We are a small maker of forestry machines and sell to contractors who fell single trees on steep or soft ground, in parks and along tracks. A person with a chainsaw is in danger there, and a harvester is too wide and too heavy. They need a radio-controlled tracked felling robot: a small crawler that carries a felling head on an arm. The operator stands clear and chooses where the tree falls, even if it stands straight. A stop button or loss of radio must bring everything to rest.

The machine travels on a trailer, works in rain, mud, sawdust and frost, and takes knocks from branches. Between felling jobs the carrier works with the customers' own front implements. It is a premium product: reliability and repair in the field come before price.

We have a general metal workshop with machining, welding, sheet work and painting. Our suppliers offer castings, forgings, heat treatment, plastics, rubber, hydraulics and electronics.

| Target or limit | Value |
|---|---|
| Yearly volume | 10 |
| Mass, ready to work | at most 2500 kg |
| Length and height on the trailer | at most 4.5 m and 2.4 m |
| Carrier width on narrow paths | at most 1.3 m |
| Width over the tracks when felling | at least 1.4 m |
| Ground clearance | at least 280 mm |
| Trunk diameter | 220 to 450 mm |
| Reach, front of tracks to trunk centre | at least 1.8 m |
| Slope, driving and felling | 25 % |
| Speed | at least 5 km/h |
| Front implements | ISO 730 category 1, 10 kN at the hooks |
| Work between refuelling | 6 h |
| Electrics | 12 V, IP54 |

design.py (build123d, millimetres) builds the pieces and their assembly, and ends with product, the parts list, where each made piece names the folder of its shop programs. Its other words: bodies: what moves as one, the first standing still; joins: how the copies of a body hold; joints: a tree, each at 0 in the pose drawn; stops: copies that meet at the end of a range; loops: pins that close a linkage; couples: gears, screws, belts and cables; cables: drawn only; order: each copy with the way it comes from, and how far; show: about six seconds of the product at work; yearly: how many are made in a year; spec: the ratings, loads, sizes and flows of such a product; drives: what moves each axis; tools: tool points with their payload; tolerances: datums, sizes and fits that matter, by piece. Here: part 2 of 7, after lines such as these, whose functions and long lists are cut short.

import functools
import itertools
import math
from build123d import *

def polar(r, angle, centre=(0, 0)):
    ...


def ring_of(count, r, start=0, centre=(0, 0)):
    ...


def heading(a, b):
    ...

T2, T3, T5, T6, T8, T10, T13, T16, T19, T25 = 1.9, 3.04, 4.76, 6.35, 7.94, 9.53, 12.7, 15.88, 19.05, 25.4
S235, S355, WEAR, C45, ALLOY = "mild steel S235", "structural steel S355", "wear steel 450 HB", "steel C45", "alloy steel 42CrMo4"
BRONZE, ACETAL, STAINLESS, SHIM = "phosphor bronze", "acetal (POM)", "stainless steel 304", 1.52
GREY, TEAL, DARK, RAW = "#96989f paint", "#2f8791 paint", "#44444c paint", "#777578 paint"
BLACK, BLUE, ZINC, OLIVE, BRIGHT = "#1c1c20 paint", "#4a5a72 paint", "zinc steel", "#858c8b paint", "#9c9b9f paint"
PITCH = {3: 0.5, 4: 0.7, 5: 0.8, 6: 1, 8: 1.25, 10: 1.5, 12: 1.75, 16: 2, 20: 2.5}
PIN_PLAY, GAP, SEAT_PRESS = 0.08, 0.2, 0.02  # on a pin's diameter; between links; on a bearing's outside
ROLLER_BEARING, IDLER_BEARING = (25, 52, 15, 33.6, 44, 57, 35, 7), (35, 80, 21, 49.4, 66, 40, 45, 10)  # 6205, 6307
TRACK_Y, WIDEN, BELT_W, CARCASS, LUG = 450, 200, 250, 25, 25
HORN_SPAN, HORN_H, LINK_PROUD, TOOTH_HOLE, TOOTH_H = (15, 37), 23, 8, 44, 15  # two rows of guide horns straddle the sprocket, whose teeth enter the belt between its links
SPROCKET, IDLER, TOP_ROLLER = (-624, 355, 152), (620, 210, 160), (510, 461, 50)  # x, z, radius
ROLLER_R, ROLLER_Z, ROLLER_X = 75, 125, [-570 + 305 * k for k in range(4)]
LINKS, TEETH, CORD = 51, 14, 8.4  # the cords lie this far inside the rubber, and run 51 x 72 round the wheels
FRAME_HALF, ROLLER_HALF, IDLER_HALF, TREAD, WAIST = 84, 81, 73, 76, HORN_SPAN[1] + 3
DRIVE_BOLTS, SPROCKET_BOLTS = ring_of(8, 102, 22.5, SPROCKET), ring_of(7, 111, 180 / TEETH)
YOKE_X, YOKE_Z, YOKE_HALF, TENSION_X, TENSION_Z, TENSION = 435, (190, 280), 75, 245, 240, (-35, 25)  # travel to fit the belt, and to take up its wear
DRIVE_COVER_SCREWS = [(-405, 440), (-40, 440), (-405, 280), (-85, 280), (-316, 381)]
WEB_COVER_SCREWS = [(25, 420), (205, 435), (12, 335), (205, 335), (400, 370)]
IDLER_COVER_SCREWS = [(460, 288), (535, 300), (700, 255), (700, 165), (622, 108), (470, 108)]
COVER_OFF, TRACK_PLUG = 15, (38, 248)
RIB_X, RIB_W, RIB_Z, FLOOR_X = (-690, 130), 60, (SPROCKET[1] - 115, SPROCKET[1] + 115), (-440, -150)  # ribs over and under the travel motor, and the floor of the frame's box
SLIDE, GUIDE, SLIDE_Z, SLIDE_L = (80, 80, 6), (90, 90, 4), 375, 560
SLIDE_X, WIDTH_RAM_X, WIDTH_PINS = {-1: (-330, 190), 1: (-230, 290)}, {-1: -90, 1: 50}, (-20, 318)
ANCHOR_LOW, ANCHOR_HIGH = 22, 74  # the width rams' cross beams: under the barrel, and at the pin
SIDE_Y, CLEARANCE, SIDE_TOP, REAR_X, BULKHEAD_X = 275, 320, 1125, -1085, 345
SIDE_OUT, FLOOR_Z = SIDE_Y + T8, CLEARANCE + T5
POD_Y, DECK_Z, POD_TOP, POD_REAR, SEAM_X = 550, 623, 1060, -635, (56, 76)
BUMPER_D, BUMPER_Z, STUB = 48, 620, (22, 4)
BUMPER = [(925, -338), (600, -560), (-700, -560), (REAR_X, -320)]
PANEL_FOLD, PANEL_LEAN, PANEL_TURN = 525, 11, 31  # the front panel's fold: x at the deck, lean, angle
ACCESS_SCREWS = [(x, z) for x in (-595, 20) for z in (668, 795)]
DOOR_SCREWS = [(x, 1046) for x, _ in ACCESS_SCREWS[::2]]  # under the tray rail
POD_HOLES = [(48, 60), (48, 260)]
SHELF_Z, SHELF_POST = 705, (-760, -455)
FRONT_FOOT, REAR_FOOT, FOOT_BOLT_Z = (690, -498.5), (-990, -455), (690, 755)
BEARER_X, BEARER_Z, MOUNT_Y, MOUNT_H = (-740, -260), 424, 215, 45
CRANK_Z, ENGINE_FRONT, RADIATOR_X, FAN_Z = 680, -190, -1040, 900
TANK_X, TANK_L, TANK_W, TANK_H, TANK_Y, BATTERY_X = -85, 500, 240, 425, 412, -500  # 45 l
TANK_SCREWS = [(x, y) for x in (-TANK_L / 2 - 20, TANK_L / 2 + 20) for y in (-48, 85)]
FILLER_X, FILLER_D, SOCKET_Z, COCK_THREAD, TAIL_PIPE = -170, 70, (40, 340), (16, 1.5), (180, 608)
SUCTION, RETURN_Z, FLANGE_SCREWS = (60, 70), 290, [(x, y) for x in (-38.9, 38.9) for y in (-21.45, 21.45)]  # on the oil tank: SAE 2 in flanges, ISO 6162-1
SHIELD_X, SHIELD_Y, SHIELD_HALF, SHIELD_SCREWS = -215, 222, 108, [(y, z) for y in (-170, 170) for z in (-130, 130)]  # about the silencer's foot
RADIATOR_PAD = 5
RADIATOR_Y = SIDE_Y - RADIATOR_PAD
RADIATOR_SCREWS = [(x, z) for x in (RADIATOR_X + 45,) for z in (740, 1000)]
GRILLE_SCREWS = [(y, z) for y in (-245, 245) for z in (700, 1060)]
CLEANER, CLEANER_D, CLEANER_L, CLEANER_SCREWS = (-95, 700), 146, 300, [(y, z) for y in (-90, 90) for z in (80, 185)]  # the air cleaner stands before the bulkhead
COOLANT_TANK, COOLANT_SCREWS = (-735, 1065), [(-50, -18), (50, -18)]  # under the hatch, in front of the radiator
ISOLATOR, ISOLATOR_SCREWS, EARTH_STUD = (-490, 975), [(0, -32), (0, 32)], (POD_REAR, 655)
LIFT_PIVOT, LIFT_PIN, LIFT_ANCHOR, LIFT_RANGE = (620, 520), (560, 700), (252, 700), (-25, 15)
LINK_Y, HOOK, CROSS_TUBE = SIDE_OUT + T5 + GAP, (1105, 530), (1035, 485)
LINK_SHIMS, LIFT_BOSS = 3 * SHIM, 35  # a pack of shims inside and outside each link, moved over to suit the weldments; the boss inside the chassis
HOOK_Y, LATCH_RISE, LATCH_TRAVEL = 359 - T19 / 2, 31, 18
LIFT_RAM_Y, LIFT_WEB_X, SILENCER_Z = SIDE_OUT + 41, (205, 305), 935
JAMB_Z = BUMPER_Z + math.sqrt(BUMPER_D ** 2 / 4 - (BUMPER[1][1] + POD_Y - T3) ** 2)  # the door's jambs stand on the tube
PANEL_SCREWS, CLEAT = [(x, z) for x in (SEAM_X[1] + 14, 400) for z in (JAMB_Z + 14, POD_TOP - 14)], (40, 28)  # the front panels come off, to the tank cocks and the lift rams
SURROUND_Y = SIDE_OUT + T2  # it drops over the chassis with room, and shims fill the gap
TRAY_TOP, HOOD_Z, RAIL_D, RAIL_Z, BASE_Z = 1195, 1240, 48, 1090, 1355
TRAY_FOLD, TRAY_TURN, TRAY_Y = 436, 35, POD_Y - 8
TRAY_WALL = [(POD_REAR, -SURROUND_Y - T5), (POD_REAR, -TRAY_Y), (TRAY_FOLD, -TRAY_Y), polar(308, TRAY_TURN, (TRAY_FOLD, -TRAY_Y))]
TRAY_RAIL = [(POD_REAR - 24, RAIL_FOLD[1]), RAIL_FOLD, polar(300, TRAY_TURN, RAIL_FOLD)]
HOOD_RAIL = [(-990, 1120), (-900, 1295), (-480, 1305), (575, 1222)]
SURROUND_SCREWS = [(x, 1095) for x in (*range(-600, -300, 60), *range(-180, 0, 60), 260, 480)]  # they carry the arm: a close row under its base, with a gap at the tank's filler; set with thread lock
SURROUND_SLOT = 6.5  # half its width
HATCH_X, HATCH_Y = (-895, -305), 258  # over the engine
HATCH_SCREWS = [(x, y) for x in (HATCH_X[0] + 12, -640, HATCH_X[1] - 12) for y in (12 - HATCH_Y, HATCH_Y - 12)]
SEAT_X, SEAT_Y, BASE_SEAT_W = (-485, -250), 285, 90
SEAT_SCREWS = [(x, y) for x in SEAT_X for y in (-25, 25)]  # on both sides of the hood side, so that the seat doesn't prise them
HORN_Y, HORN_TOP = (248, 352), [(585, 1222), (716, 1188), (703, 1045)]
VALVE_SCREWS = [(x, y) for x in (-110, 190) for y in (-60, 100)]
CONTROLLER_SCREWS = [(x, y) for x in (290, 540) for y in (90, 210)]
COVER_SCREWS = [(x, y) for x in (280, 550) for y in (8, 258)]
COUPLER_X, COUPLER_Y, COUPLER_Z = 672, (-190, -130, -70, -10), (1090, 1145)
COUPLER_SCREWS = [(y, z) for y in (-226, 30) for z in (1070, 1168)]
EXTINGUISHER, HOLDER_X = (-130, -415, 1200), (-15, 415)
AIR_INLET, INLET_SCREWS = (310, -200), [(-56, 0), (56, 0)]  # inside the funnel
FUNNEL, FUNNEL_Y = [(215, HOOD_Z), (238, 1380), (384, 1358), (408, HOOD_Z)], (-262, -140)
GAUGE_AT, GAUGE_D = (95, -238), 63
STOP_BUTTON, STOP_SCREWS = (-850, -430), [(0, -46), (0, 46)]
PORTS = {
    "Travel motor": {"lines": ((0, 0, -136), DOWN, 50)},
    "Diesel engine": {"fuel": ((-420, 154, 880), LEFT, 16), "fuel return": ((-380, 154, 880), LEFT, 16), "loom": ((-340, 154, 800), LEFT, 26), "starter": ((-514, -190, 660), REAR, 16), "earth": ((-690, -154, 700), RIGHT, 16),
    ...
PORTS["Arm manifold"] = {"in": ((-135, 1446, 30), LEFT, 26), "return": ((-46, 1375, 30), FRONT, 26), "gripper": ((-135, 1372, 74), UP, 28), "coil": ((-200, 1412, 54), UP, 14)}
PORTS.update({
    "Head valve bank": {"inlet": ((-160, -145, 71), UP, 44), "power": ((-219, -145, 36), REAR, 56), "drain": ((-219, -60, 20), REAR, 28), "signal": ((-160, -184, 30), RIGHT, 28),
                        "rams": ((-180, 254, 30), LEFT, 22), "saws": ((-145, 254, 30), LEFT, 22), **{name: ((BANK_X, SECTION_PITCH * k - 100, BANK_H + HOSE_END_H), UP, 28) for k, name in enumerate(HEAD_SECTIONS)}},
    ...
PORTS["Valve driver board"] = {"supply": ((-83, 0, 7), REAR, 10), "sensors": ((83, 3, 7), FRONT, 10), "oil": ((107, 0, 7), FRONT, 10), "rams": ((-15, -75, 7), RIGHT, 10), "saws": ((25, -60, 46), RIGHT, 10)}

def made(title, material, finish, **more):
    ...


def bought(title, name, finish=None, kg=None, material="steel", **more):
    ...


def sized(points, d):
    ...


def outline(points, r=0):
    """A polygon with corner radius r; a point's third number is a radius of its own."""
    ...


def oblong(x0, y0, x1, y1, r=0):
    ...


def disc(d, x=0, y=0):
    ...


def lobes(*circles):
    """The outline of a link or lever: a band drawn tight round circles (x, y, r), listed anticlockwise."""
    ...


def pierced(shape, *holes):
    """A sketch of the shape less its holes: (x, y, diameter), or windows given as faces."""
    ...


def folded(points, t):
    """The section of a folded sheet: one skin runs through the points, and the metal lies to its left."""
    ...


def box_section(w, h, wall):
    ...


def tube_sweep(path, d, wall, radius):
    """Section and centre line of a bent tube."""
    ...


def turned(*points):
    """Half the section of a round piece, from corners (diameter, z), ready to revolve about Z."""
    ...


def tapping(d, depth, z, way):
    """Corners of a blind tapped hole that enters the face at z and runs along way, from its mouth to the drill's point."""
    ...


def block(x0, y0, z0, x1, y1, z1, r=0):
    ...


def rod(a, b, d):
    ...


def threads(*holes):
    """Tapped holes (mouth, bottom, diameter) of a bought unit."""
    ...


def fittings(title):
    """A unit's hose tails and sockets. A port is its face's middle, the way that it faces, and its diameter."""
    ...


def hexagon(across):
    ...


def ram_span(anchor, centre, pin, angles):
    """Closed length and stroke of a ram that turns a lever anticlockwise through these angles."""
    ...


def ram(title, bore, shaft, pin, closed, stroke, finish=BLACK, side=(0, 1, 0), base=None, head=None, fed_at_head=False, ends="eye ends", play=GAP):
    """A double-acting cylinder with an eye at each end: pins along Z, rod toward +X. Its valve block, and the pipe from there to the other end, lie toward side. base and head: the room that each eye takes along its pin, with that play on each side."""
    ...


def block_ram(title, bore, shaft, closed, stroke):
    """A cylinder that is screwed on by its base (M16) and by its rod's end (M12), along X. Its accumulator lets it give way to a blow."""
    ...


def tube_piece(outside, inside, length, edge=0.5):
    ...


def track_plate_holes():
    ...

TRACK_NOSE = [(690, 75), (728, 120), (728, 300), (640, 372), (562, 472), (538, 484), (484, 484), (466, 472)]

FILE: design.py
@made("Inner track plate", S355, OLIVE)
def make_inner_track_plate():
    with BuildPart() as piece:
        extrude(pierced(outline([(-600, 68), *TRACK_NOSE, (RIB_X[1] + 60, 472), (RIB_X[1] + 20, 487), (RIB_X[0] - 12, 487, 30), (-765, 355, 90), (RIB_X[0] - 6, 225), (-640, 170)], 12), *track_plate_holes(), (*SPROCKET[:2], 165), *sized(DRIVE_BOLTS, 13.5), (TENSION_X + 40, 320, 50)), T8)
    return piece.part


@made("Track roof", S355, OLIVE)
def make_track_roof():
    with BuildPart() as piece:
        extrude(oblong(-440, -FRAME_HALF, 430, FRAME_HALF), T6)
    return piece.part


@made("Track floor", S355, OLIVE)
def make_track_floor():
    with BuildPart() as piece:
        extrude(oblong(FLOOR_X[0], -FRAME_HALF, FLOOR_X[1], FRAME_HALF), T6)
    return piece.part


@made("Track rib", S355, OLIVE)
def make_track_rib():
    """Two of them make a channel of the inner plate, from behind the travel motor to the width ram. Drawn for the right side."""
    with BuildPart() as piece:
        extrude(outline([(RIB_X[0], 0), (RIB_X[1], 0), (RIB_X[1], RIB_W / 2), (FLOOR_X[1], RIB_W), (SPROCKET[0], RIB_W), (RIB_X[0], RIB_W / 2)]), T10)
    return piece.part


@made("Ram wall", S355, OLIVE)
def make_ram_wall():
    with BuildPart() as piece:
        extrude(pierced(oblong(-FRAME_HALF, 208, FRAME_HALF, 455), (0, TENSION_Z, 17.5)), T13)
    return piece.part


@made("Yoke guide", S355, OLIVE)
def make_yoke_guide():
    with BuildPart() as piece:
        extrude(oblong(0, 0, 250, 20), T8)
    return piece.part


@made("Track skirt", S355, OLIVE)
def make_track_skirt():
    with BuildPart() as piece:
        extrude(outline([(-590, 0), (410, 0), (375, 26), (-560, 26)]), T6)
    return piece.part


@made("Track ledge", S355, OLIVE)
def make_track_ledge():
    with BuildPart() as piece:
        extrude(outline([(-580, 0), (-385, 0), (-470, 26), (-580, 26)]), T6)
    return piece.part


@made("Width slide", S355, OLIVE)
def make_width_slide():
    with BuildPart() as piece:
        extrude(box_section(*SLIDE), SLIDE_L)
    return piece.part


@made("Width lug", S355, OLIVE)
def make_width_lug():
    """Two of them span from rib to rib, and make the rod's clevis. Stands on its edge y = 0, with x upward."""
    pin, (low, high) = TRACK_Y - FRAME_HALF - T8 - WIDTH_PINS[1], (z - SLIDE_Z for z in RIB_Z)
    with BuildPart() as piece:
        extrude(pierced(outline([(low, 0), (high, 0), (high, 22), (22, pin + 24, 18), (-22, pin + 24, 18), (low, 22)]), (0, pin, 20)), T13)
    return piece.part


@made("Width anchor", S355, GREY)
def make_width_anchor():
    """Two of them cross the belly from side to side, and make the barrel's clevis. The barrel lies toward +x."""
    pin = WIDTH_PINS[0]
    with BuildPart() as piece:
        extrude(pierced(outline([(-SIDE_Y, 0), (SIDE_Y, 0), (SIDE_Y, ANCHOR_LOW), (pin + 24, ANCHOR_LOW, 3), (pin + 24, ANCHOR_HIGH, 18), (pin - 24, ANCHOR_HIGH, 18), (-SIDE_Y, ANCHOR_LOW)]), (pin, SLIDE_Z - FLOOR_Z, 20)), T13)
    return piece.part


@made("Drive cover right", S235, OLIVE)
def make_drive_cover_right():
    with BuildPart() as piece:
        extrude(Plane.YZ.offset(-525) * folded([(0, 478), (-COVER_OFF - T3, 478), (-COVER_OFF - T3, 238), (0, 238)], T3), 540)
        extrude(Plane.XZ * pierced(outline([(20, 490), (-560, 490), (-560, 220), (20, 220)]), outline([(-515, 480), (-515, 440), (-490, 385, 90), (-490, 320, 90), (-515, 268), (-515, 236), (-60, 236), (-60, 255), (8, 462), (8, 480)]), *[]), 40, both=True, mode=Mode.SUBTRACT)
        extrude(Plane.XZ * Sketch([disc(9, *p) for p in DRIVE_COVER_SCREWS]), 40, both=True, mode=Mode.SUBTRACT)
    return piece.part


@made("Drive cover left", S235, OLIVE)
def make_drive_cover_left():
    with BuildPart() as piece:
        add(make_drive_cover_right().mirror(Plane.XZ))
    return piece.part


@bought("Cover spacer", "spacer sleeve 16 x 9 x 15, steel", ZINC, 0.016)
def make_cover_spacer():
    with BuildPart() as piece:
        extrude(pierced(disc(16), (0, 0, 9)), COVER_OFF)
    return piece.part


@made("Web cover", S355, OLIVE)
def make_web_cover():
    scallops = [(20, 190, 200), (195, 222, 160), (400, 130, 330)]
    with BuildPart() as piece:
        extrude(pierced(outline([(-40, 262), (440, 262), (440, 315), (480, 335), (480, 462), (22, 462)], 4), *scallops, *sized(WEB_COVER_SCREWS, 17.5), (398, 425, 32), (425, 335, 24), (30, 372, 20), (215, 388, 20)), T8)
    return piece.part


@made("Idler cover", S235, OLIVE)
def make_idler_cover():
    with BuildPart() as piece:
        extrude(pierced(outline([(445, 85), (670, 80), (722, 130), (722, 305), (640, 345), (500, 325), (445, 300)], 12), *sized(IDLER_COVER_SCREWS, 9)), T5)
    return piece.part


def bearing_bore(bearing, half):
    """Corners of a wheel's bore, with a seat for a bearing and its seal in each end, from the bottom end to the top."""
    _, outside, _, _, high, seat, *_ = bearing
    top = [(high, seat), (outside - SEAT_PRESS, seat), (outside - SEAT_PRESS, half - 0.8), (outside + 1.6, half)]
    return [*((d, -z) for d, z in reversed(top)), *top]


def roller_section(r):
    rim = [(68, ROLLER_HALF), (70, ROLLER_HALF - 1), (70, TREAD), (2 * r - 4, TREAD), (2 * r, TREAD - 2), (2 * r, WAIST), (min(2 * (r - HORN_H) - 4, 70), WAIST)]
    return turned(*rim, *((d, -z) for d, z in reversed(rim)), *bearing_bore(ROLLER_BEARING, ROLLER_HALF))


def axle_section(bearing, half):
    bore, _, _, low, _, seat, *_ = bearing
    end = [*tapping(12, 24, half, -1)[::-1], (bore - 1.6, half), (bore, half - 0.8), (bore, seat), (math.floor(low) - 2, seat)]
    return turned(*end, *((d, -z) for d, z in reversed(end)))


@made("Bottom roller", C45, BLACK)
def make_bottom_roller():
    with BuildPart() as piece:
        revolve(roller_section(ROLLER_R), Axis.Z)
    return piece.part


@made("Top roller", C45, BLACK)
def make_top_roller():
    with BuildPart() as piece:
        revolve(roller_section(TOP_ROLLER[2]), Axis.Z)
    return piece.part


@made("Roller axle", C45, ZINC)
def make_roller_axle():
    with BuildPart() as piece:
        revolve(axle_section(ROLLER_BEARING, FRAME_HALF - GAP), Axis.Z)
    return piece.part


@made("Idler axle", C45, ZINC)
def make_idler_axle():
    with BuildPart() as piece:
        revolve(axle_section(IDLER_BEARING, YOKE_HALF), Axis.Z)
    return piece.part


@made("Idler hub", S355, BLACK)
def make_idler_hub():
    rim = [(96, IDLER_HALF), (100, IDLER_HALF - 2), (100, WAIST), (110, WAIST)]
    with BuildPart() as piece:
        revolve(turned(*rim, *((d, -z) for d, z in reversed(rim)), *bearing_bore(IDLER_BEARING, IDLER_HALF)), Axis.Z)
    return piece.part


@made("Idler disc", S355, BLACK)
def make_idler_disc():
    with BuildPart() as piece:
        extrude(pierced(disc(2 * IDLER[2]), (0, 0, 100.4), *sized(ring_of(6, 104), 72)), T25)
    return piece.part


@made("Yoke back", S355, OLIVE)
def make_yoke_back():
    with BuildPart() as piece:
        extrude(pierced(oblong(-YOKE_HALF, YOKE_Z[0], YOKE_HALF, YOKE_Z[1]), (0, TENSION_Z, 13.5)), T13)
    return piece.part


@made("Yoke cheek", S355, OLIVE)
def make_yoke_cheek():
    with BuildPart() as piece:
        extrude(pierced(outline([(YOKE_X, YOKE_Z[0]), (IDLER[0] + 35, YOKE_Z[0], 10), (IDLER[0] + 35, YOKE_Z[1], 10), (YOKE_X, YOKE_Z[1])]), (*IDLER[:2], 13.5)), T8)
    return piece.part


@made("Sprocket", WEAR, BLACK)
def make_sprocket():
    root, tip = SPROCKET[2] - LINK_PROUD, SPROCKET[2] + TOOTH_H
    gullet = outline([(tip + 3, -28), (tip + 3, 28), (root, 12, 4), (root, -12, 4)])
    with BuildPart() as piece:
        extrude(pierced(disc(2 * tip), (0, 0, 196.6), *(Rot(0, 0, 360 * k / TEETH) * gullet for k in range(TEETH))), T25)
        add([rod((x, y, 0), (x, y, T25), 11) for x, y in SPROCKET_BOLTS], mode=Mode.SUBTRACT)
    return piece.part


TRAVEL_DRIVE = "hydraulic travel motor 28 cm3 with planetary gearbox 19:1, multi-disc brake 2200 N m, brake and drain ports and speed encoder"


@bought("Travel motor", TRAVEL_DRIVE, BLACK, 22, threads=threads(*(((x - SPROCKET[0], z - SPROCKET[1], -FRAME_HALF), (x - SPROCKET[0], z - SPROCKET[1], 24 - FRAME_HALF), 12) for x, z in DRIVE_BOLTS)))
def make_travel_motor():
    with BuildPart() as piece:
        revolve(turned((0, -136), (50, -136), (50, -124), (148, -124), (164, -112), (164, -FRAME_HALF), (232, -FRAME_HALF), (232, -58), (150, -58), (150, -20), (160, -20), (160, 40), (0, 40)), Axis.Z)
        add([rod((x - SPROCKET[0], z - SPROCKET[1], -FRAME_HALF), (x - SPROCKET[0], z - SPROCKET[1], 24 - FRAME_HALF), 12) for x, z in DRIVE_BOLTS], mode=Mode.SUBTRACT)
    return piece.part


@bought("Travel hub", TRAVEL_DRIVE, BLACK, 20, threads=threads(*(((x, y, -T25 / 2), (x, y, -32), 10) for x, y in SPROCKET_BOLTS)))
def make_travel_hub():
    with BuildPart() as piece:
        revolve(turned((0, 40.1), (160.1, 40.1), (160.1, -20.1), (150.1, -20.1), (150.1, -57), (215, -57), (215, -32), (248, -32), (248, -T25 / 2), (196, -T25 / 2), (196, 62), (180, 72), (90, 72), (86, 104), (0, 104)), Axis.Z)
        add([rod((x, y, -T25 / 2), (x, y, -32), 10) for x, y in SPROCKET_BOLTS], mode=Mode.SUBTRACT)
        add([rod((x, y, 100), (x, y, 108), 10) for x, y in ring_of(6, 32)])
    return piece.part


make_tension_ram_barrel, make_tension_ram_rod = block_ram("Tension ram", 40, 25, YOKE_X - TENSION_X + TENSION[0], TENSION[1] - TENSION[0])
make_width_ram_barrel, make_width_ram_rod = ram("Width ram", 40, 25, 20, WIDTH_PINS[1] - WIDTH_PINS[0], WIDEN, base=29)
make_lift_ram_barrel, make_lift_ram_rod = ram("Lift ram", 50, 30, 25, *ram_span(LIFT_ANCHOR, LIFT_PIVOT, LIFT_PIN, [-a for a in LIFT_RANGE]), base=82)


@made("Chassis side", S355, GREY)
def make_chassis_side():
    edge = [(-800, CLEARANCE), (640, CLEARANCE), (850, 465), (868, 620), (790, 680), (692, 960), (692, SIDE_TOP), (REAR_X, SIDE_TOP), (REAR_X, 560)]
    guides = [oblong(x - 45.3, SLIDE_Z - 45, x + 45.3, SLIDE_Z + 45.3, 2 * GUIDE[2]) for xs in SLIDE_X.values() for x in xs]
    windows = [oblong(-600, 690, -330, 1020, 40), oblong(-260, 780, 290, 1020, 40), oblong(-900, 720, -670, 1020, 40), oblong(-660, 470, -330, 590, 40), oblong(-180, 470, 150, 590, 40),
               oblong(TANK_X + SUCTION[0] - 70, DECK_Z + SUCTION[1] - 58, TANK_X + SUCTION[0] + 70, DECK_Z + SUCTION[1] + 58, 25)]
    with BuildPart() as piece:
        extrude(pierced(outline(edge, 10), *guides, *windows, *(oblong(x - 32, FLOOR_Z + ANCHOR_LOW + 0.5, x + 32, SLIDE_Z + 58, 20) for x in WIDTH_RAM_X.values()), (SPROCKET[0], SPROCKET[1] + 12, 72), (*LIFT_PIVOT, 25), (*LIFT_ANCHOR, 25), *sized(SURROUND_SCREWS, 12), *sized(RADIATOR_SCREWS, 11), *((COOLANT_TANK[0] + x, COOLANT_TANK[1] + z, 8) for x, z in COOLANT_SCREWS), (790, 490, 34), (650, 1030, 26), oblong(565, 812, 605, 848, 6)), T8)
    return piece.part


@made("Belly plate", S235, GREY)
def make_belly_plate():
    with BuildPart() as piece:
        extrude(folded([(REAR_X, 650), (REAR_X, 560), (-800, CLEARANCE), (640, CLEARANCE), (760, 403)], T5), SIDE_Y, both=True)
        add([rod((-500, 300, 0), (-500, 340, 0), 30), rod((REAR_X - 1, TAIL_PIPE[1], -TAIL_PIPE[0]), (REAR_X + 9, TAIL_PIPE[1], -TAIL_PIPE[0]), 54)], mode=Mode.SUBTRACT)
    return piece.part


@made("Width guide", S355, GREY)
def make_width_guide():
    with BuildPart() as piece:
        extrude(box_section(*GUIDE), SIDE_OUT + 8, both=True)
    return piece.part


@made("Bulkhead", S355, DARK)
def make_bulkhead():
    with BuildPart() as piece:
        extrude(pierced(oblong(-SIDE_Y, FLOOR_Z, SIDE_Y, SIDE_TOP), (-200, CRANK_Z, 60), (0, CRANK_Z, 120), (80, SILENCER_Z, 11), (-80, SILENCER_Z, 11), *((y, SILENCER_Z + z, 8) for y, z in SHIELD_SCREWS), *((CLEANER[0] + y, CLEANER[1] + z, 8) for y, z in CLEANER_SCREWS)), T6)
    return piece.part


@made("Rear wall", S355, GREY)
def make_rear_wall():
    with BuildPart() as piece:
        extrude(pierced(oblong(-SIDE_Y, 650, SIDE_Y, SIDE_TOP), oblong(-220, 690, 220, 1085, 30), *sized(GRILLE_SCREWS, 8)), T6)
    return piece.part


@made("Grille", S235, BLACK)
def make_grille():
    with BuildPart() as piece:
        extrude(pierced(oblong(-265, 670, 265, 1105, 25), *sized(GRILLE_SCREWS, 9), *(oblong(y, z, y + 200, z + 22, 10) for y in (-208, 8) for z in range(700, 1080, 36))), T3)
    return piece.part


@made("Engine bearer", S355, GREY)
def make_engine_bearer():
    with BuildPart() as piece:
        extrude(pierced(oblong(-45, -SIDE_Y, 45, SIDE_Y), (0, MOUNT_Y, 12), (0, -MOUNT_Y, 12)), T13)
    return piece.part


@made("Bay lintel", S235, GREY)
def make_bay_lintel():
    with BuildPart() as piece:
        extrude(folded([(480, 1045), (565, 1045), (565, 965)][::-1], T5), SIDE_Y, both=True)
    return piece.part


@made("Cheek rib", S355, GREY)
def make_cheek_rib():
    with BuildPart() as piece:
        extrude(outline([(650, 668), (825, 590), (850, 625), (670, 712)], 8), T16)
    return piece.part


@made("Top link boss", S355, GREY)
def make_top_link_boss():
    with BuildPart() as piece:
        revolve(turned((0, 0), (44, 0), (44, 22), (40, 24), (0, 24)), Axis.Z)
    return piece.part


def bumper_y(x):
    (x0, y0), (x1, y1) = BUMPER[:2]
    return y0 + (y1 - y0) * (x - x0) / (x1 - x0)


@made("Bumper tube", S235, GREY)
def make_bumper_tube():
    with BuildPart() as piece:
        sweep(*tube_sweep([(*p, 0) for p in BUMPER], BUMPER_D, 4, 120))
    return piece.part


@made("Bumper cap", S235, GREY)
def make_bumper_cap():
    with BuildPart() as piece:
        extrude(disc(BUMPER_D - 1), T5)
    return piece.part


@made("Tube stub", S235, GREY)
def make_tube_stub():
    with BuildPart() as piece:
        extrude(pierced(disc(STUB[0]), (0, 0, STUB[0] - 2 * STUB[1])), 30)
    return piece.part


@made("Lift anchor lug", S355, GREY)
def make_lift_anchor_lug():
    """With the chassis side it makes the lift ram's clevis"""
    x, z = LIFT_ANCHOR
    with BuildPart() as piece:
        extrude(pierced(outline([(LIFT_WEB_X[0], DECK_Z), (LIFT_WEB_X[1] + T10, DECK_Z), (LIFT_WEB_X[1] + T10, DECK_Z + 36), (x + 22, z + 30, 24), (x - 30, z + 30, 24), (LIFT_WEB_X[0], DECK_Z + 36)]), (x, z, 25)), T10)
    return piece.part


@made("Lift anchor web", S355, GREY)
def make_lift_anchor_web():
    with BuildPart() as piece:
        extrude(oblong(SIDE_OUT - LIFT_RAM_Y, DECK_Z, LIFT_RAM_Y - SIDE_OUT, DECK_Z + 32), T10)
    return piece.part


@made("Side deck", S355, GREY)
def make_side_deck():
    """Drawn for the right side; the slot lets the linkage's lever through."""
    inside = BUMPER_D / 2
    edge = [(REAR_X + 10, -SIDE_OUT), (REAR_X + 10, -297.4), (-693, -560 + inside, 96), (592.5, -560 + inside, 96), (860, bumper_y(860) + inside / math.cos(math.radians(heading(*BUMPER[1::-1])))), (860, -318), (LIFT_PIN[0] + 22, -318), (LIFT_PIN[0] + 22, -346, 10), (LIFT_PIN[0] - 22, -346, 10), (LIFT_PIN[0] - 22, -318), (440, -318, 10), (440, -SIDE_OUT)]
    with BuildPart() as piece:
        extrude(pierced(outline(edge), *((TANK_X + x, -TANK_Y - y, 8) for x, y in TANK_SCREWS), *((BATTERY_X + x, -TANK_Y + y, 8) for x in (-70, 70) for y in (-100, 100)), (-690, -330, 30)), T5)
    return piece.part


@made("Rear panel left", S235, GREY)
def make_rear_panel_left():
    """The pod's back; its flange takes the door's screws."""
    inside = POD_Y - T3
    with BuildPart() as piece:
        extrude(Pos(0, 0, DECK_Z) * folded([(ACCESS_SCREWS[0][0] + 12, inside), (POD_REAR, inside), (POD_REAR, SIDE_OUT)], T3), POD_TOP - DECK_Z)
        add(block(-700, POD_Y - 30, 600, 100, 600, JAMB_Z), mode=Mode.SUBTRACT)
        extrude(Plane.XZ.offset(10 - POD_Y) * Sketch([disc(6, *p) for p in ACCESS_SCREWS + DOOR_SCREWS]), -20, mode=Mode.SUBTRACT)
    return piece.part


@made("Rear panel right", S235, GREY)
def make_rear_panel_right():
    """The isolator's key comes through it."""
    with BuildPart() as piece:
        add(make_rear_panel_left().mirror(Plane.XZ))
        extrude(Plane.YZ.offset(POD_REAR) * Pos(*ISOLATOR) * Sketch([disc(30), *(disc(6.6, *p) for p in ISOLATOR_SCREWS)]), 5, both=True, mode=Mode.SUBTRACT)
    return piece.part


@made("Side door", S235, GREY)
def make_side_door():
    with BuildPart() as piece:
        extrude(pierced(oblong(POD_REAR + 2, BUMPER_Z + BUMPER_D / 2 + 1, SEAM_X[0], POD_TOP - 1, 3), oblong(-575, 680, 0, 785, 15), *sized(ACCESS_SCREWS + DOOR_SCREWS, 6.6)), T3)
    return piece.part


@made("Front panel right", S235, GREY)
def make_front_panel_right():
    """Folded along a leaning line. It draws out from behind the front strut."""
    lean = Location((PANEL_FOLD, -POD_Y, DECK_Z), (0, -PANEL_LEAN, 0))
    with BuildPart() as piece:
        extrude(lean * Pos(0, 0, -120) * folded([(-600, 0), (0, 0), polar(275, PANEL_TURN)], T3), 720)
        add(block(SEAM_X[1], -600, BUMPER_Z + BUMPER_D / 2 + 1, 900, -300, POD_TOP - 1), mode=Mode.INTERSECT)
        extrude(Plane.XZ.offset(POD_Y - 10) * Sketch([disc(6.6, *p) for p in PANEL_SCREWS]), 20, mode=Mode.SUBTRACT)
    return piece.part


@made("Front panel left", S235, GREY)
def make_front_panel_left():
    with BuildPart() as piece:
        add(make_front_panel_right().mirror(Plane.XZ))
    return piece.part

@made("Seam post", S235, BLACK)
def make_seam_post():
    with BuildPart() as piece:
        extrude(pierced(oblong(ACCESS_SCREWS[2][0] - 15, JAMB_Z, PANEL_SCREWS[0][0] + 14, POD_TOP), *sized([*ACCESS_SCREWS[2:], DOOR_SCREWS[1], *PANEL_SCREWS[:2]], 6)), T3)
    return piece.part


@made("Panel cleat", S235, GREY)
def make_panel_cleat():
    """One stands on the bumper tube, and one hangs under the tray. It is welded along y = 0."""
    with BuildPart() as piece:
        extrude(pierced(oblong(-CLEAT[0] / 2, 0, CLEAT[0] / 2, CLEAT[1]), (0, POD_TOP - PANEL_SCREWS[1][1], 6)), T6)
    return piece.part


@made("Pod front", S235, GREY)
def make_pod_front():
    """Leans with the panel's fold; carries the oil level gauge on the right, and the power coupler on the left."""
    with BuildPart() as piece:
        extrude(pierced(outline([(0, 0), (95, 0), (95, 130), (135, 130), (135, 440), (0, 440)]), *sized(POD_HOLES, 8), (48, 160, 36)), T5)
    return piece.part


@bought("Level gauge", "oil level sight gauge 200 mm with thermometer and two hose tails", BLACK, 0.3, "aluminium")
def make_level_gauge():
    with BuildPart() as piece:
        extrude(pierced(oblong(28, 35, 68, 285, 8), *sized(POD_HOLES, 8.5)), 14)
        add([rod((48, 80, 12), (48, 240, 12), 14), *fittings("Level gauge")])
    return piece.part


@bought("Power coupler", "coupler block with flow divider and 4 flat-face couplings ISO 16028, 300 bar", "#c4c6ca paint", 3.8, "aluminium")
def make_power_coupler():
    with BuildPart() as piece:
        extrude(pierced(oblong(20, 45, 76, 300, 8), *sized(POD_HOLES, 8.5)), 14)
        add([block(24, 100, 0, 72, 190, 60, 4), block(16, 280, 0, 80, 342, 80, 3), *fittings("Power coupler")])
    return piece.part


@made("Access plate", S235, GREY)
def make_access_plate():
    with BuildPart() as piece:
        extrude(pierced(oblong(-612, 650, 46, 830, 4), *sized(ACCESS_SCREWS, 6.6)), T2)
    return piece.part


@made("Shelf post", S235, GREY)
def make_shelf_post():
    with BuildPart() as piece:
        extrude(pierced(disc(60), (0, 0, 52)), SHELF_Z - DECK_Z)
    return piece.part


@made("Strut shelf", S355, GREY)
def make_strut_shelf():
    with BuildPart() as piece:
        extrude(pierced(outline([(-1060, -SIDE_OUT), (-1060, -495, 25), (-718, -505, 25), (-718, -420, 20), (-860, -SIDE_OUT)]), (SHELF_POST[0], SHELF_POST[1], 20), *((STOP_BUTTON[0] + x, STOP_BUTTON[1] + y, 6) for x, y in STOP_SCREWS)), T8)
    return piece.part


@made("Front strut bracket", S355, GREY)
def make_front_strut_bracket():
    with BuildPart() as piece:
        extrude(pierced(outline([(-120, BUMPER_Z + BUMPER_D / 2), (85, BUMPER_Z + BUMPER_D / 2), (85, 652), (20, 722, 20), (-45, 722, 20), (-120, 652)]), (-16, FOOT_BOLT_Z[0], 16)), T16)
    return piece.part


@made("Rear strut bracket", S355, GREY)
def make_rear_strut_bracket():
    with BuildPart() as piece:
        extrude(pierced(outline([(-62, SHELF_Z + T8), (62, SHELF_Z + T8), (28, 782, 15), (-28, 782, 15)]), (0, FOOT_BOLT_Z[1], 16)), T16)
    return piece.part


@made("Tie-down knob", S355, GREY)
def make_tie_down_knob():
    with BuildPart() as piece:
        revolve(turned((0, 0), (26, 0), (26, 34), (46, 34), (46, 48), (38, 60), (22, 66), (0, 66)), Axis.Z)
    return piece.part


@made("Lower link", S355, GREY)
def make_lower_link():
    edge = [(575, 478, 40), (730, 400, 60), (985, 412, 40), (1085, 470, 20), (1085, 530, 15), (990, 520), (690, 556, 60), (590, 738, 28), (518, 722, 28)]
    with BuildPart() as piece:
        extrude(pierced(outline(edge), (*LIFT_PIVOT, 25), (*LIFT_PIN, 25), (965, 455, 24)), T19)
    return piece.part


@made("Lift pin", ALLOY, GREY)
def make_lift_pin():
    length = T19 + make_lift_ram_rod.wide
    with BuildPart() as piece:
        revolve(turned((0, 2), (24.93, 2), (24.93, length - 0.7), (23.5, length), *tapping(12, 22, length, -1)), Axis.Z)
    return piece.part


@made("End washer", S355, ZINC)
def make_end_washer():
    with BuildPart() as piece:
        extrude(pierced(disc(38), (0, 0, 13.5)), T5)
    return piece.part


@bought("Link shim pack", "pack of steel shim rings 25 x 56, 0.25 to 1.5 thick, 4.6 in all", ZINC, 0.07)
def make_link_shim_pack():
    with BuildPart() as piece:
        extrude(pierced(disc(56), (0, 0, 25.2)), LINK_SHIMS)
    return piece.part


@made("Lift boss", S355, GREY)
def make_lift_boss():
    with BuildPart() as piece:
        revolve(tube_piece(60, 25, LIFT_BOSS), Axis.Z)
    return piece.part


@made("Link cross tube", S355, GREY)
def make_link_cross_tube():
    with BuildPart() as piece:
        extrude(pierced(disc(70), (0, 0, 58)), LINK_Y, both=True)
    return piece.part


@made("Hook spacer", S355, GREY)
def make_hook_spacer():
    with BuildPart() as piece:
        extrude(oblong(995, LINK_Y + T19, 1072, HOOK_Y), T25)
    return piece.part


@made("Catch hook", S355, GREY)
def make_catch_hook():
    """The throat takes a category 1 ball."""
    x, z = HOOK
    with BuildPart() as piece:
        extrude(pierced(outline([(988, 425, 10), (x + 10, z - 60, 40), (x + 50, z - 15, 30), (x + 44, z + 32, 6), (x + 22.5, z + 32), (x + 22.5, z - 22.5, 22), (x - 22.5, z - 22.5, 22), (x - 22.5, z + LATCH_RISE - 13), (988, z + LATCH_RISE - 13, 12)]), (1045, 464, 14)), T19)
    return piece.part


LATCH = "weld-on spring latch, 16 mm square bolt with 45 degree lead-in and pull lever, 18 mm travel, 30 N"


@bought("Latch case", LATCH, GREY, 0.22)
def make_latch_case():
    """Along X, behind the wall of the hook's throat."""
    with BuildPart() as piece:
        add(block(-72, -12, -13, -2, 12, 13, 2))
        add([block(-73, -8.1, -8.1, 0, 8.1, 8.1), block(-34.1 - LATCH_TRAVEL, -10.1, -10.1, -29.9, 10.1, 10.1)], mode=Mode.SUBTRACT)
    return piece.part


@bought("Latch bolt", LATCH, ZINC, 0.25)
def make_latch_bolt():
    """The ball pushes it back on its way in, and then lies under it."""
    with BuildPart() as piece:
        extrude(Plane.XZ * outline([(16, -8), (16, -7), (1, 8), (-108, 8, 8), (-108, -20, 3), (-98, -20, 3), (-98, -8)]), 8, both=True)
        add(block(-34, -10, -10, -30, 10, 10))
    return piece.part


# Power pack: bought units, drawn to their outside sizes
MOUNT_TOP = BEARER_Z + T13 + MOUNT_H
ENGINE_FEET = [(x, y) for x in BEARER_X for y in (-MOUNT_Y, MOUNT_Y)]
PUMP_SCREWS = [(y, CRANK_Z) for y in (-73, 73)]  # SAE B


@bought("Engine mount", "rubber engine mount 70 x 45, M12 stud and M12 socket", "black rubber", 0.45, "rubber", threads=[{"male": True, "d": 12, "pitch": 1.75, "from": [0, 0, 0], "to": [0, 0, -12]}, *threads(((0, 0, MOUNT_H), (0, 0, MOUNT_H - 20), 12))])
def make_engine_mount():
    with BuildPart() as piece:
        revolve(turned((0, -12), (12, -12), (12, 0), (70, 0), (70, MOUNT_H), (12, MOUNT_H), (12, MOUNT_H - 20), (0, MOUNT_H - 20)), Axis.Z)
    return piece.part


@bought("Diesel engine", "diesel engine, 4 cylinders in line, common rail, water-cooled, 36.4 kW at 2800 rpm, with starter and 12 V 90 A alternator", "#55585e paint", 180, "cast iron", threads=threads(*(((ENGINE_FRONT + 30, y, z), (ENGINE_FRONT, y, z), 12) for y, z in PUMP_SCREWS)))
def make_diesel_engine():
    with BuildPart() as piece:
        add([block(-700, -120, 450, -300, 120, 560, 30), block(-780, -140, 555, -270, 140, 930, 20), block(-770, -110, 925, -280, 110, 1040, 15), block(-750, -80, 1035, -300, 80, 1100, 35)])
        add([rod((-275, 0, CRANK_Z), (ENGINE_FRONT, 0, CRANK_Z), 340), rod((ENGINE_FRONT - 1, 0, CRANK_Z), (ENGINE_FRONT + 30, 0, CRANK_Z), 200), rod((-815, 0, CRANK_Z), (-775, 0, CRANK_Z), 160)])
        add([block(x - 35, min(y * 0.5, y * 1.17), MOUNT_TOP, x + 35, max(y * 0.5, y * 1.17), MOUNT_TOP + 12) for x, y in ENGINE_FEET] + [block(x - 35, -140, MOUNT_TOP, x + 35, 140, 570) for x in BEARER_X])
        add([rod((-680, -190, 840), (-540, -190, 840), 130), rod((-500, -180, 650), (-320, -180, 650), 100), rod((-680, 135, 985), (-330, 135, 985), 70), rod((-680, -135, 990), (-330, -135, 990), 80), rod((-520, 185, 640), (-520, 185, 790), 95)])
        add([rod((x, 0, 1095), (x, 0, 1125), 30) for x in range(-690, -340, 110)] + fittings("Diesel engine"))
        add([rod((x, y, MOUNT_TOP - 1), (x, y, MOUNT_TOP + 13), 13.5) for x, y in ENGINE_FEET] + [rod((ENGINE_FRONT, y, z), (ENGINE_FRONT + 31, y, z), 12) for y, z in PUMP_SCREWS] + [rod((ENGINE_FRONT + 18, 0, CRANK_Z), (ENGINE_FRONT + 31, 0, CRANK_Z), 101.7)], mode=Mode.SUBTRACT)
    return piece.part


@bought("Pump stack", "hydraulic pump stack, SAE B: 2 travel pumps 28 cm3 with brake release valve, power pump 96 l/min 300 bar with 30 kW power limiter, gear pump 18 l/min 200 bar", BLACK, 68, "cast iron")
def make_pump_stack():
    """Along X from its flange."""
    with BuildPart() as piece:
        extrude(Plane.YZ * pierced(oblong(-92, -62, 92, 62, 40), (-73, 0, 14), (73, 0, 14)), 16)
        add([rod((-9, 0, 0), (1, 0, 0), 101.6), rod((10, 0, 0), (440, 0, 0), 100), *(block(x, -56, -85, x + 105, 56, 95, 15) for x in (60, 180, 300)), *(rod((x, -50, 110), (x, 50, 110), 44) for x in (112, 232, 352)), block(410, -45, -55, 470, 45, 55, 15), *fittings("Pump stack")])
    return piece.part


@bought("Radiator", "combination radiator for coolant and hydraulic oil, 540 x 475 x 90, with oil bypass valve and fan shroud", BLACK, 24, "aluminium", threads=threads(*(((x, s * RADIATOR_Y, z), (x, s * (RADIATOR_Y - 22), z), 10) for x, z in RADIATOR_SCREWS for s in (-1, 1)), *(((RADIATOR_X + 160, y, FAN_Z), (RADIATOR_X + 140, y, FAN_Z), 8) for y in (-235, 235))))
def make_radiator():
    with BuildPart() as piece:
        add([block(RADIATOR_X, -RADIATOR_Y, 660, RADIATOR_X + 160, RADIATOR_Y, 1135), *fittings("Radiator")])
        add([rod((RADIATOR_X + 90, 0, FAN_Z), (RADIATOR_X + 161, 0, FAN_Z), 424), *(rod((x, s * SIDE_Y, z), (x, s * (RADIATOR_Y - 22), z), 10) for x, z in RADIATOR_SCREWS for s in (-1, 1)), *(rod((RADIATOR_X + 161, y, FAN_Z), (RADIATOR_X + 140, y, FAN_Z), 8) for y in (-235, 235))], mode=Mode.SUBTRACT)
        add([block(RADIATOR_X - 1, -230, z, RADIATOR_X + 90, 230, z + 14) for z in range(700, 1090, 30)], mode=Mode.SUBTRACT)
    return piece.part


@bought("Radiator pad", "rubber washer 40 x 10.5 x 5", "black rubber", 0.007, "rubber")
def make_radiator_pad():
    with BuildPart() as piece:
        extrude(pierced(disc(40), (0, 0, 10.5)), RADIATOR_PAD)
    return piece.part


FAN = "reversing fan 410 mm with 12 V 400 W motor, Hall encoder and guard"


@bought("Fan motor", FAN, BLACK, 3.5)
def make_fan_motor():
    """Along Z, on a bar across the shroud, with its finger guard."""
    with BuildPart() as piece:
        extrude(pierced(oblong(-252, -22, 252, 22, 10), (-235, 0, 9), (235, 0, 9)), 6)
        revolve(turned((0, 45), (110, 45), (110, -8), (16, -8), (16, -40), (24, -40), (24, -46), (0, -46)), Axis.Z)
        extrude(Sketch([pierced(disc(d), (0, 0, d - 8)) for d in range(132, 430, 24)]), 4)
        add(fittings("Fan motor"))
    return piece.part


@bought("Fan wheel", FAN, "black plastic", 1.2, "PA6-GF30")
def make_fan_wheel():
    with BuildPart() as piece:
        revolve(turned((16.1, -8.2), (110, -8.2), (110, -56), (0, -56), (0, -46.1), (24.1, -46.1), (24.1, -39.9), (16.1, -39.9)), Axis.Z)
        add([Rot(0, 0, 360 * k / 7) * Location((0, 0, -34), (28, 0, 0)) * block(40, -38, -1.5, 200, 38, 1.5, 12) for k in range(7)])
    return piece.part


@bought("Silencer", "exhaust silencer with particle filter, 170 x 400", "stainless steel", 16, threads=threads(*(((0, y, 0), (-20, y, 0), 10) for y in (-80, 80))))
def make_silencer():
    """Hangs on the bulkhead by its foot."""
    with BuildPart() as piece:
        add([rod((-100, -200, 0), (-100, 200, 0), 170), block(-30, -110, -45, 0, 110, 45), *fittings("Silencer")])
        add([rod((1, y, 0), (-20, y, 0), 10) for y in (-80, 80)], mode=Mode.SUBTRACT)
    return piece.part


@bought("Air inlet", "engine air inlet 57 mm with rain cap, leaf screen and deck flange", "black plastic", 0.3, "PP")
def make_air_inlet():
    with BuildPart() as piece:
        extrude(pierced(lobes((*INLET_SCREWS[0], 12), (0, -42, 1), (*INLET_SCREWS[1], 12), (0, 42, 1)), *sized(INLET_SCREWS, 6.6)), 6)
        revolve(turned((0, -40), (57, -40), (57, 52), (86, 52), (86, 78), (62, 92), (0, 96)), Axis.Z)
    return piece.part


@bought("Air cleaner", "two-stage dry air cleaner 2.5 m3/min, with safety element, dust valve, restriction indicator and band bracket", "black plastic", 2.1, "PP")
def make_air_cleaner():
    """Stands off its bracket, which lies on x = 0; the cover and the element come off downward."""
    x, r = PORTS["Air cleaner"]["out"][0][0], CLEANER_D / 2
    with BuildPart() as piece:
        extrude(Plane.YZ * pierced(oblong(-44, 66, 44, 199) + [oblong(-104, z - 14, 104, z + 14, 8) for _, z in CLEANER_SCREWS[:2]], *sized(CLEANER_SCREWS, 9)), 6)
        add(Pos(x, 0, 0) * Solid.revolve(turned((0, -34), (24, -34), (36, 0), (2 * r - 16, 0), (2 * r, 10), (2 * r, CLEANER_L - 6), (2 * r - 12, CLEANER_L), (0, CLEANER_L)), 360, Axis.Z))
        add([block(5, -16, 105, x, 16, 160), rod((x, 0, 115), (x, 0, 150), CLEANER_D + 6), rod((x, 0, CLEANER_L - 45), (x, -r, CLEANER_L - 45), 57), *fittings("Air cleaner")])
    return piece.part


@bought("Coolant tank", "coolant expansion tank 2 l, with 1.1 bar filler cap and level switch", "#e4e2d8 plastic", 2.2, "PP")
def make_coolant_tank():
    """Its bracket lies on y = 0."""
    with BuildPart() as piece:
        extrude(Plane.XZ * pierced(oblong(-66, -32, 66, 40, 8), *sized(COOLANT_SCREWS, 9)), 6)
        add([block(-70, -120, 0, 70, -2, 125, 18), rod((0, -85, 120), (0, -85, 150), 56), *fittings("Coolant tank")])
    return piece.part


@made("Heat shield", STAINLESS, "stainless steel")
def make_heat_shield():
    """A hood over the silencer, with an air gap; drawn about the silencer's foot. The inlet pipe passes through its hole."""
    y = PORTS["Silencer"]["inlet"][0][1]
    with BuildPart() as piece:
        extrude(Plane.XZ * folded([(SHIELD_X, -SHIELD_HALF), (SHIELD_X, SHIELD_HALF), (0, SHIELD_HALF), (0, SHIELD_HALF + 36)], T2), SHIELD_Y, both=True)
        add([rod((SHIELD_X - 5, y, 0), (SHIELD_X + 5, y, 0), 76), *(rod((-5, a, b), (1, a, b), 9) for a, b in SHIELD_SCREWS)], mode=Mode.SUBTRACT)
    return piece.part


@made("Shield floor", STAINLESS, "stainless steel")
def make_shield_floor():
    """The tail pipe passes through its hole, and its flange clears the pumps."""
    x, y, _ = PORTS["Silencer"]["outlet"][0]
    with BuildPart() as piece:
        extrude(Plane.XZ * folded([(0, -SHIELD_HALF - 36), (0, -SHIELD_HALF), (SHIELD_X - T2, -SHIELD_HALF)], T2), SHIELD_Y, both=True)
        add([rod((x, y, -SHIELD_HALF - 5), (x, y, 5 - SHIELD_HALF), 72), *(rod((-5, a, b), (1, a, b), 9) for a, b in SHIELD_SCREWS), block(-5, -60, -SHIELD_HALF - 40, 1, 60, -SHIELD_HALF - 12)], mode=Mode.SUBTRACT)
    return piece.part


@made("Shield end", STAINLESS, "stainless steel")
def make_shield_end():
    with BuildPart() as piece:
        extrude(oblong(SHIELD_X - T2, -SHIELD_HALF - T2, -6, SHIELD_HALF + T2, 4), T2)
    return piece.part


@bought("Battery", "starter battery 12 V 70 Ah, with foot ledges", "black plastic", 17, "PP")
def make_battery():
    with BuildPart() as piece:
        add([block(-121, -87, 0, 121, 87, 175, 6), *fittings("Battery")])
        extrude(pierced(oblong(-90, -112, 90, 112, 6), *((x, y, 9) for x in (-70, 70) for y in (-100, 100))), 10)
    return piece.part


@bought("Post fuses", "battery post clamp with 2 covered MRBF fuses, 300 A for the starter and 100 A for the power box", "#8c1c1c plastic", 0.25, "PA6")
def make_post_fuses():
    with BuildPart() as piece:
        add([block(-82, -16, 0, 18, 16, 24, 6), *fittings("Post fuses")])
        add(rod((0, 0, 0), (0, 0, 17), 18), mode=Mode.SUBTRACT)
    return piece.part


@bought("Isolator", "battery isolator switch 250 A, with removable key, IP67", "black plastic", 0.35, "PA6", threads=threads(*(((x, y, 0), (x, y, 12), 6) for x, y in ISOLATOR_SCREWS)))
def make_isolator():
    """Behind its panel; the key stands out toward -z."""
    with BuildPart() as piece:
        extrude(pierced(oblong(-30, -42, 30, 42, 14), *sized(ISOLATOR_SCREWS, 6)), 12)
        revolve(turned((0, -16), (28, -16), (28, 0), (52, 0), (52, 50), (0, 50)), Axis.Z)
        add([block(-13, -4, -40, 13, 4, -15, 3), *fittings("Isolator")])
    return piece.part


@bought("Earth stud", "weld-on earth stud M10 x 25, with flange nut and serrated washer", ZINC, 0.04)
def make_earth_stud():
    with BuildPart() as piece:
        revolve(turned((0, 0), (22, 0), (22, 6), (10, 6), (10, 25), (0, 25)), Axis.Z)
        extrude(Pos(0, 0, 12) * hexagon(16), 9)
    return piece.part


@bought("Power box", "sealed box with radio receiver, 2-channel stop relay and branch fuses, 12 V 100 A", "#c9c9c4 plastic", 3, "PC")
def make_power_box():
    with BuildPart() as piece:
        add([block(-110, -80, 0, 110, 80, 130, 12), *fittings("Power box")])
        extrude(pierced(oblong(-90, -112, 90, 112, 6), *((x, y, 9) for x in (-70, 70) for y in (-100, 100))), 10)
    return piece.part


@bought("Antenna", "whip antenna 433 MHz on an M6 stud base, with coaxial lead", "black plastic", 0.09, "PC", threads=[{"male": True, "d": 6, "pitch": PITCH[6], "from": [0, 0, 0], "to": [0, 0, -6]}])
def make_antenna():
    with BuildPart() as piece:
        revolve(turned((0, -6), (6, -6), (6, 0), (30, 0), (30, 24), (12, 40), (6, 250), (0, 250)), Axis.Z)
        add(fittings("Antenna"))
    return piece.part


@made("Tank floor", S235, BLACK)
def make_tank_floor():
    with BuildPart() as piece:
        extrude(pierced(oblong(-TANK_L / 2 - 35, -TANK_W / 2, TANK_L / 2 + 35, TANK_W / 2, 10), *sized(TANK_SCREWS, 9)), T3)
    return piece.part


@made("Tank shell", S235, BLACK)
def make_tank_shell():
    with BuildPart() as piece:
        extrude(Plane.YZ * folded([(TANK_W / 2 - 8, T3), (TANK_W / 2 - 8, TANK_H), (8 - TANK_W / 2, TANK_H)], T3), TANK_L / 2 - T3, both=True)
        add(rod((FILLER_X, 0, TANK_H - 9), (FILLER_X, 0, TANK_H + 1), FILLER_D - 10), mode=Mode.SUBTRACT)
    return piece.part


@made("Oil tank shell", S235, BLACK)
def make_oil_tank_shell():
    x, z = SUCTION
    with BuildPart() as piece:
        add(make_tank_shell())
        add(rod((x, TANK_W / 2 - 20, z), (x, TANK_W / 2, z), 52), mode=Mode.SUBTRACT)
    return piece.part


@made("Tank wall", S235, BLACK)
def make_tank_wall():
    with BuildPart() as piece:
        extrude(oblong(T3 - TANK_L / 2, T3, TANK_L / 2 - T3, TANK_H - T3), T3)
    return piece.part


@made("Tank end", S235, BLACK)
def make_tank_end():
    with BuildPart() as piece:
        extrude(oblong(3 - TANK_W / 2, T3, TANK_W / 2 - 3, TANK_H + 5), T3)
    return piece.part


@made("Oil tank end", S235, BLACK)
def make_oil_tank_end():
    with BuildPart() as piece:
        add(make_tank_end())
        add(rod((0, RETURN_Z, -1), (0, RETURN_Z, T3 + 1), 52), mode=Mode.SUBTRACT)
    return piece.part


@made("Tank baffle", S235, BLACK)
def make_tank_baffle():
    """Stands between the return and the suction, so that the oil sheds its air."""
    with BuildPart() as piece:
        extrude(oblong(-60, T3, TANK_W / 2 - 8 - T3, TANK_H - 60), T3)
    return piece.part


def tank_flange(hole):
    return pierced(oblong(-52, -38, 52, 38, 14), *sized(FLANGE_SCREWS, hole))


@made("Tank pad", S355, BLACK)
def make_tank_pad():
    with BuildPart() as piece:
        extrude(pierced(tank_flange(12), (0, 0, 52)), T13)
    return piece.part


@bought("Suction valve", "shut-off valve DN 50 with 125 micron suction strainer, SAE 2 in flange, O-ring and hose tail", BLACK, 2.2, "aluminium")
def make_suction_valve():
    with BuildPart() as piece:
        extrude(Rot(0, 0, 90) * tank_flange(13.5), 14)
        revolve(turned((0, -105), (50, -105), (50, 0), (56, 0), (56, 18), (64, 24), (64, 86), (0, 86)), Axis.Z)
        add([rod((0, 0, 52), (44, 0, 52), 54), rod((0, 0, 80), (0, 0, 94), 14), block(-8, -8, 91, 80, 8, 96), *fittings("Suction valve")])
    return piece.part


@bought("Return filter", "return filter 10 micron, 160 l/min, with 2.5 bar bypass, drain port behind the element, SAE 2 in flange and O-ring", BLACK, 2.8, "aluminium")
def make_return_filter():
    with BuildPart() as piece:
        extrude(tank_flange(13.5), 14)
        revolve(turned((0, -60), (50, -60), (50, 0), (56, 0), (56, 60), (100, 60), (100, 192), (88, 200), (0, 200)), Axis.Z)
        add(fittings("Return filter"))
    return piece.part


@bought("Tank cock", "shut-off cock M16 x 1.5 with bonded seal and tail for a 10 mm hose", "brass", 0.09, "brass", threads=[{"male": True, "d": COCK_THREAD[0], "pitch": COCK_THREAD[1], "from": [0, 0, 0], "to": [0, 0, -12]}])
def make_tank_cock():
    with BuildPart() as piece:
        extrude(hexagon(22), 34)
        add([rod((0, 0, -12), (0, 0, 1), COCK_THREAD[0]), rod((0, 0, 18), (0, 20, 18), 8), block(-3, 18, 8, 3, 24, 40), *fittings("Tank cock")])
    return piece.part


@made("Tank front", S235, BLACK)
def make_tank_front():
    with BuildPart() as piece:
        extrude(pierced(oblong(3 - TANK_W / 2, T3, TANK_W / 2 - 3, TANK_H + 5), *((0, z, 20) for z in SOCKET_Z)), T3)
    return piece.part


@made("Tank socket", S355, BLACK)
def make_tank_socket():
    with BuildPart() as piece:
        revolve(tube_piece(32, COCK_THREAD[0], 20), Axis.Z)
    return piece.part


@made("Filler neck", S235, BLACK)
def make_filler_neck():
    with BuildPart() as piece:
        extrude(pierced(disc(FILLER_D), (0, 0, FILLER_D - 6)), 60)
    return piece.part


@bought("Filler cap", "push-in NBR filler cap with breather, for a 64 mm neck", "black rubber", 0.15, "rubber")
def make_filler_cap():
    with BuildPart() as piece:
        revolve(turned((0, -22), (FILLER_D - 9, -22), (FILLER_D - 5, -18), (FILLER_D - 5, 0), (84, 0), (84, 20), (76, 26), (0, 26)), Axis.Z)
    return piece.part


@bought("Stop button", "emergency stop station, 40 mm head, twist release, 2 NC, IP66", "#c4401c plastic", 0.2, "PC")
def make_stop_button():
    with BuildPart() as piece:
        extrude(pierced(oblong(-14, -56, 14, 56, 8), *sized(STOP_SCREWS, 6.6)), 6)
        add([block(-34, -34, 0, 34, 34, 48, 8), *fittings("Stop button")])
        revolve(turned((0, 48), (30, 48), (30, 60), (22, 60), (22, 68), (40, 70), (40, 80), (28, 86), (0, 86)), Axis.Z)
    return piece.part


@made("Hood side", S355, TEAL)
def make_hood_side():
    top = [(575, 1245), (-190, 1275), (SEAT_X[1] + 25, BASE_Z - T13), (SEAT_X[0] - 25, BASE_Z - T13), (-580, 1290), (-895, 1275), (-1075, 1150)]
    with BuildPart() as piece:
        extrude(pierced(outline([(-1075, POD_TOP + T3), (704.5, POD_TOP + T3), (714.5, 1175), (703, 1191.3), HORN_TOP[0], *top]), *(oblong(x - 9, z - SURROUND_SLOT, x + 9, z + SURROUND_SLOT, SURROUND_SLOT - 0.1) for x, z in SURROUND_SCREWS), (-60, 1180, 60)), T5)
    return piece.part


@made("Hood", S235, TEAL)
def make_hood():
    with BuildPart() as piece:
        extrude(Plane.XZ * folded([(-1072, 1135), (-900, HOOD_Z - T3), (570, HOOD_Z - T3), (COUPLER_X, 1192)], T3), SURROUND_Y, both=True)
        extrude(Plane.XY.offset(HOOD_Z - 10) * Sketch([*(disc(6, *p) for p in VALVE_SCREWS + CONTROLLER_SCREWS + COVER_SCREWS + HATCH_SCREWS), disc(62, *AIR_INLET), disc(6, *GAUGE_AT), *(disc(6, AIR_INLET[0] + x, AIR_INLET[1] + y) for x, y in INLET_SCREWS), oblong(-90, 135, 215, 235, 25), oblong(-10, -225, 200, -130, 25), oblong(HATCH_X[0] + 24, 24 - HATCH_Y, HATCH_X[1] - 24, HATCH_Y - 24, 25)]), 20, mode=Mode.SUBTRACT)
        add([block(560, s * (HORN_Y[0] - T5 - 1), 1100, 700, s * 300, 1260) if s > 0 else block(560, -300, 1100, 700, 1 + T5 - HORN_Y[0], 1260) for s in (-1, 1)], mode=Mode.SUBTRACT)
    return piece.part


@made("Engine hatch", S235, TEAL)
def make_engine_hatch():
    """Draws out to the rear from under the arm base."""
    with BuildPart() as piece:
        extrude(pierced(oblong(HATCH_X[0], -HATCH_Y, HATCH_X[1], HATCH_Y, 12), *sized(HATCH_SCREWS, 6.6), *(oblong(x, -200, x + 20, 200, 9) for x in range(-860, -640, 40))), T3)
    return piece.part


@made("Surround shim", S235, ZINC)
def make_surround_shim():
    """Slides up round a screw; thinner or thicker ones take up the weldments' tolerance."""
    with BuildPart() as piece:
        extrude(pierced(oblong(-20, -45, 20, 20, 3), oblong(-SURROUND_SLOT, -SURROUND_SLOT, SURROUND_SLOT, 30, SURROUND_SLOT - 0.1)), T2)
    return piece.part


@made("Hood rail", S235, TEAL)
def make_hood_rail():
    with BuildPart() as piece:
        sweep(*tube_sweep([(*p, 0) for p in HOOD_RAIL], 60, 3, 150))
    return piece.part


@made("Hood rail cap", S235, TEAL)
def make_hood_rail_cap():
    with BuildPart() as piece:
        extrude(disc(59), T3)
    return piece.part


@made("Base seat", S355, TEAL)
def make_base_seat():
    with BuildPart() as piece:
        extrude(pierced(oblong(SEAT_X[0] - 25, -BASE_SEAT_W / 2, SEAT_X[1] + 25, BASE_SEAT_W / 2, 8), *sized(SEAT_SCREWS, 12)), T13)
    return piece.part


@made("Tray floor", S235, TEAL)
def make_tray_floor():
    """Drawn for the right side."""
    with BuildPart() as piece:
        extrude(pierced(outline([(POD_REAR - 4, -SURROUND_Y), (POD_REAR - 4, -POD_Y + 4, 6), (TRAY_FOLD + 1, -POD_Y + 4), (691, -368), (684, -360), (570, -360), (570, -SURROUND_Y)]), (TANK_X + FILLER_X, -TANK_Y, 92), (-420, -350, 50), (400, -500, 12), *((EXTINGUISHER[0] + x, EXTINGUISHER[1], 6) for x in HOLDER_X)), T3)
    return piece.part


@made("Tray wall right", S235, TEAL)
def make_tray_wall_right():
    with BuildPart() as piece:
        extrude(Pos(0, 0, POD_TOP + T3) * folded(TRAY_WALL, T3), TRAY_TOP - POD_TOP - T3)
    return piece.part


@made("Tray wall left", S235, TEAL)
def make_tray_wall_left():
    with BuildPart() as piece:
        add(make_tray_wall_right().mirror(Plane.XZ))
    return piece.part


@made("Tray rail", S235, TEAL)
def make_tray_rail():
    with BuildPart() as piece:
        sweep(*tube_sweep([(*p, 0) for p in TRAY_RAIL], RAIL_D, 3, 120))
    return piece.part


@made("Tray rail cap", S235, TEAL)
def make_tray_rail_cap():
    with BuildPart() as piece:
        extrude(disc(RAIL_D - 1), T3)
    return piece.part


@made("Horn cap", S235, TEAL)
def make_horn_cap():
    with BuildPart() as piece:
        extrude(folded(HORN_TOP, T5), (HORN_Y[1] - HORN_Y[0]) / 2, both=True)
    return piece.part


@made("Horn cheek", S235, TEAL)
def make_horn_cheek():
    with BuildPart() as piece:
        extrude(pierced(outline([(585, 1226), (720.5, 1191, 10), (707.6, 1044, 6), (682, 1008, 6), (664, 1014, 6), (656, 1068, 10), (585, 1068)]), (672, 1125, 22), (698, 1172, 18)), T5)
    return piece.part


@made("Air funnel", S235, TEAL)
def make_air_funnel():
    """A side of the funnel. Rain runs out under it."""
    x = AIR_INLET[0]
    with BuildPart() as piece:
        extrude(outline([*((u + math.copysign(T2, u - x), z) for u, z in FUNNEL), (x + 20, HOOD_Z), (x + 20, HOOD_Z + 6, 3), (x - 20, HOOD_Z + 6, 3), (x - 20, HOOD_Z)]), T2)
    return piece.part


@made("Funnel back", S235, TEAL)
def make_funnel_back():
    with BuildPart() as piece:
        extrude(oblong(0, FUNNEL_Y[0], math.dist(*FUNNEL[2:]), FUNNEL_Y[1]), T2)
    return piece.part


@made("Coupler plate", S235, DARK)
def make_coupler_plate():
    with BuildPart() as piece:
        extrude(pierced(oblong(T5 - HORN_Y[0], 1050, HORN_Y[0] - T5, 1188), oblong(-210, 1072, 10, 1163, 12), *sized(COUPLER_SCREWS, 8), (150, 1110, 60)), T5)
    return piece.part


@bought("Multicoupler", "proportional valve, 4 sections, 12 V 1.5 A coils, on a plate with 8 quick couplers ISO 7241-A 1/2 and their plugs", ZINC, 9)
def make_multicoupler():
    coupler = Solid.revolve(turned((0, 2), (34, 2), (34, 18), (28, 18), (28, 24), (38, 24), (38, 54), (26, 54), (26, 75), (0, 75)), 360, Axis.Z)
    with BuildPart() as piece:
        extrude(pierced(oblong(-238, 1058, 42, 1180, 10), *sized(COUPLER_SCREWS, 9)), 8)
        add([block(-205, 1076, -60, 5, 1159, 1, 10), *fittings("Multicoupler")[:3], *(Pos(y, z, 0) * coupler for y in COUPLER_Y for z in COUPLER_Z)])
    return piece.part
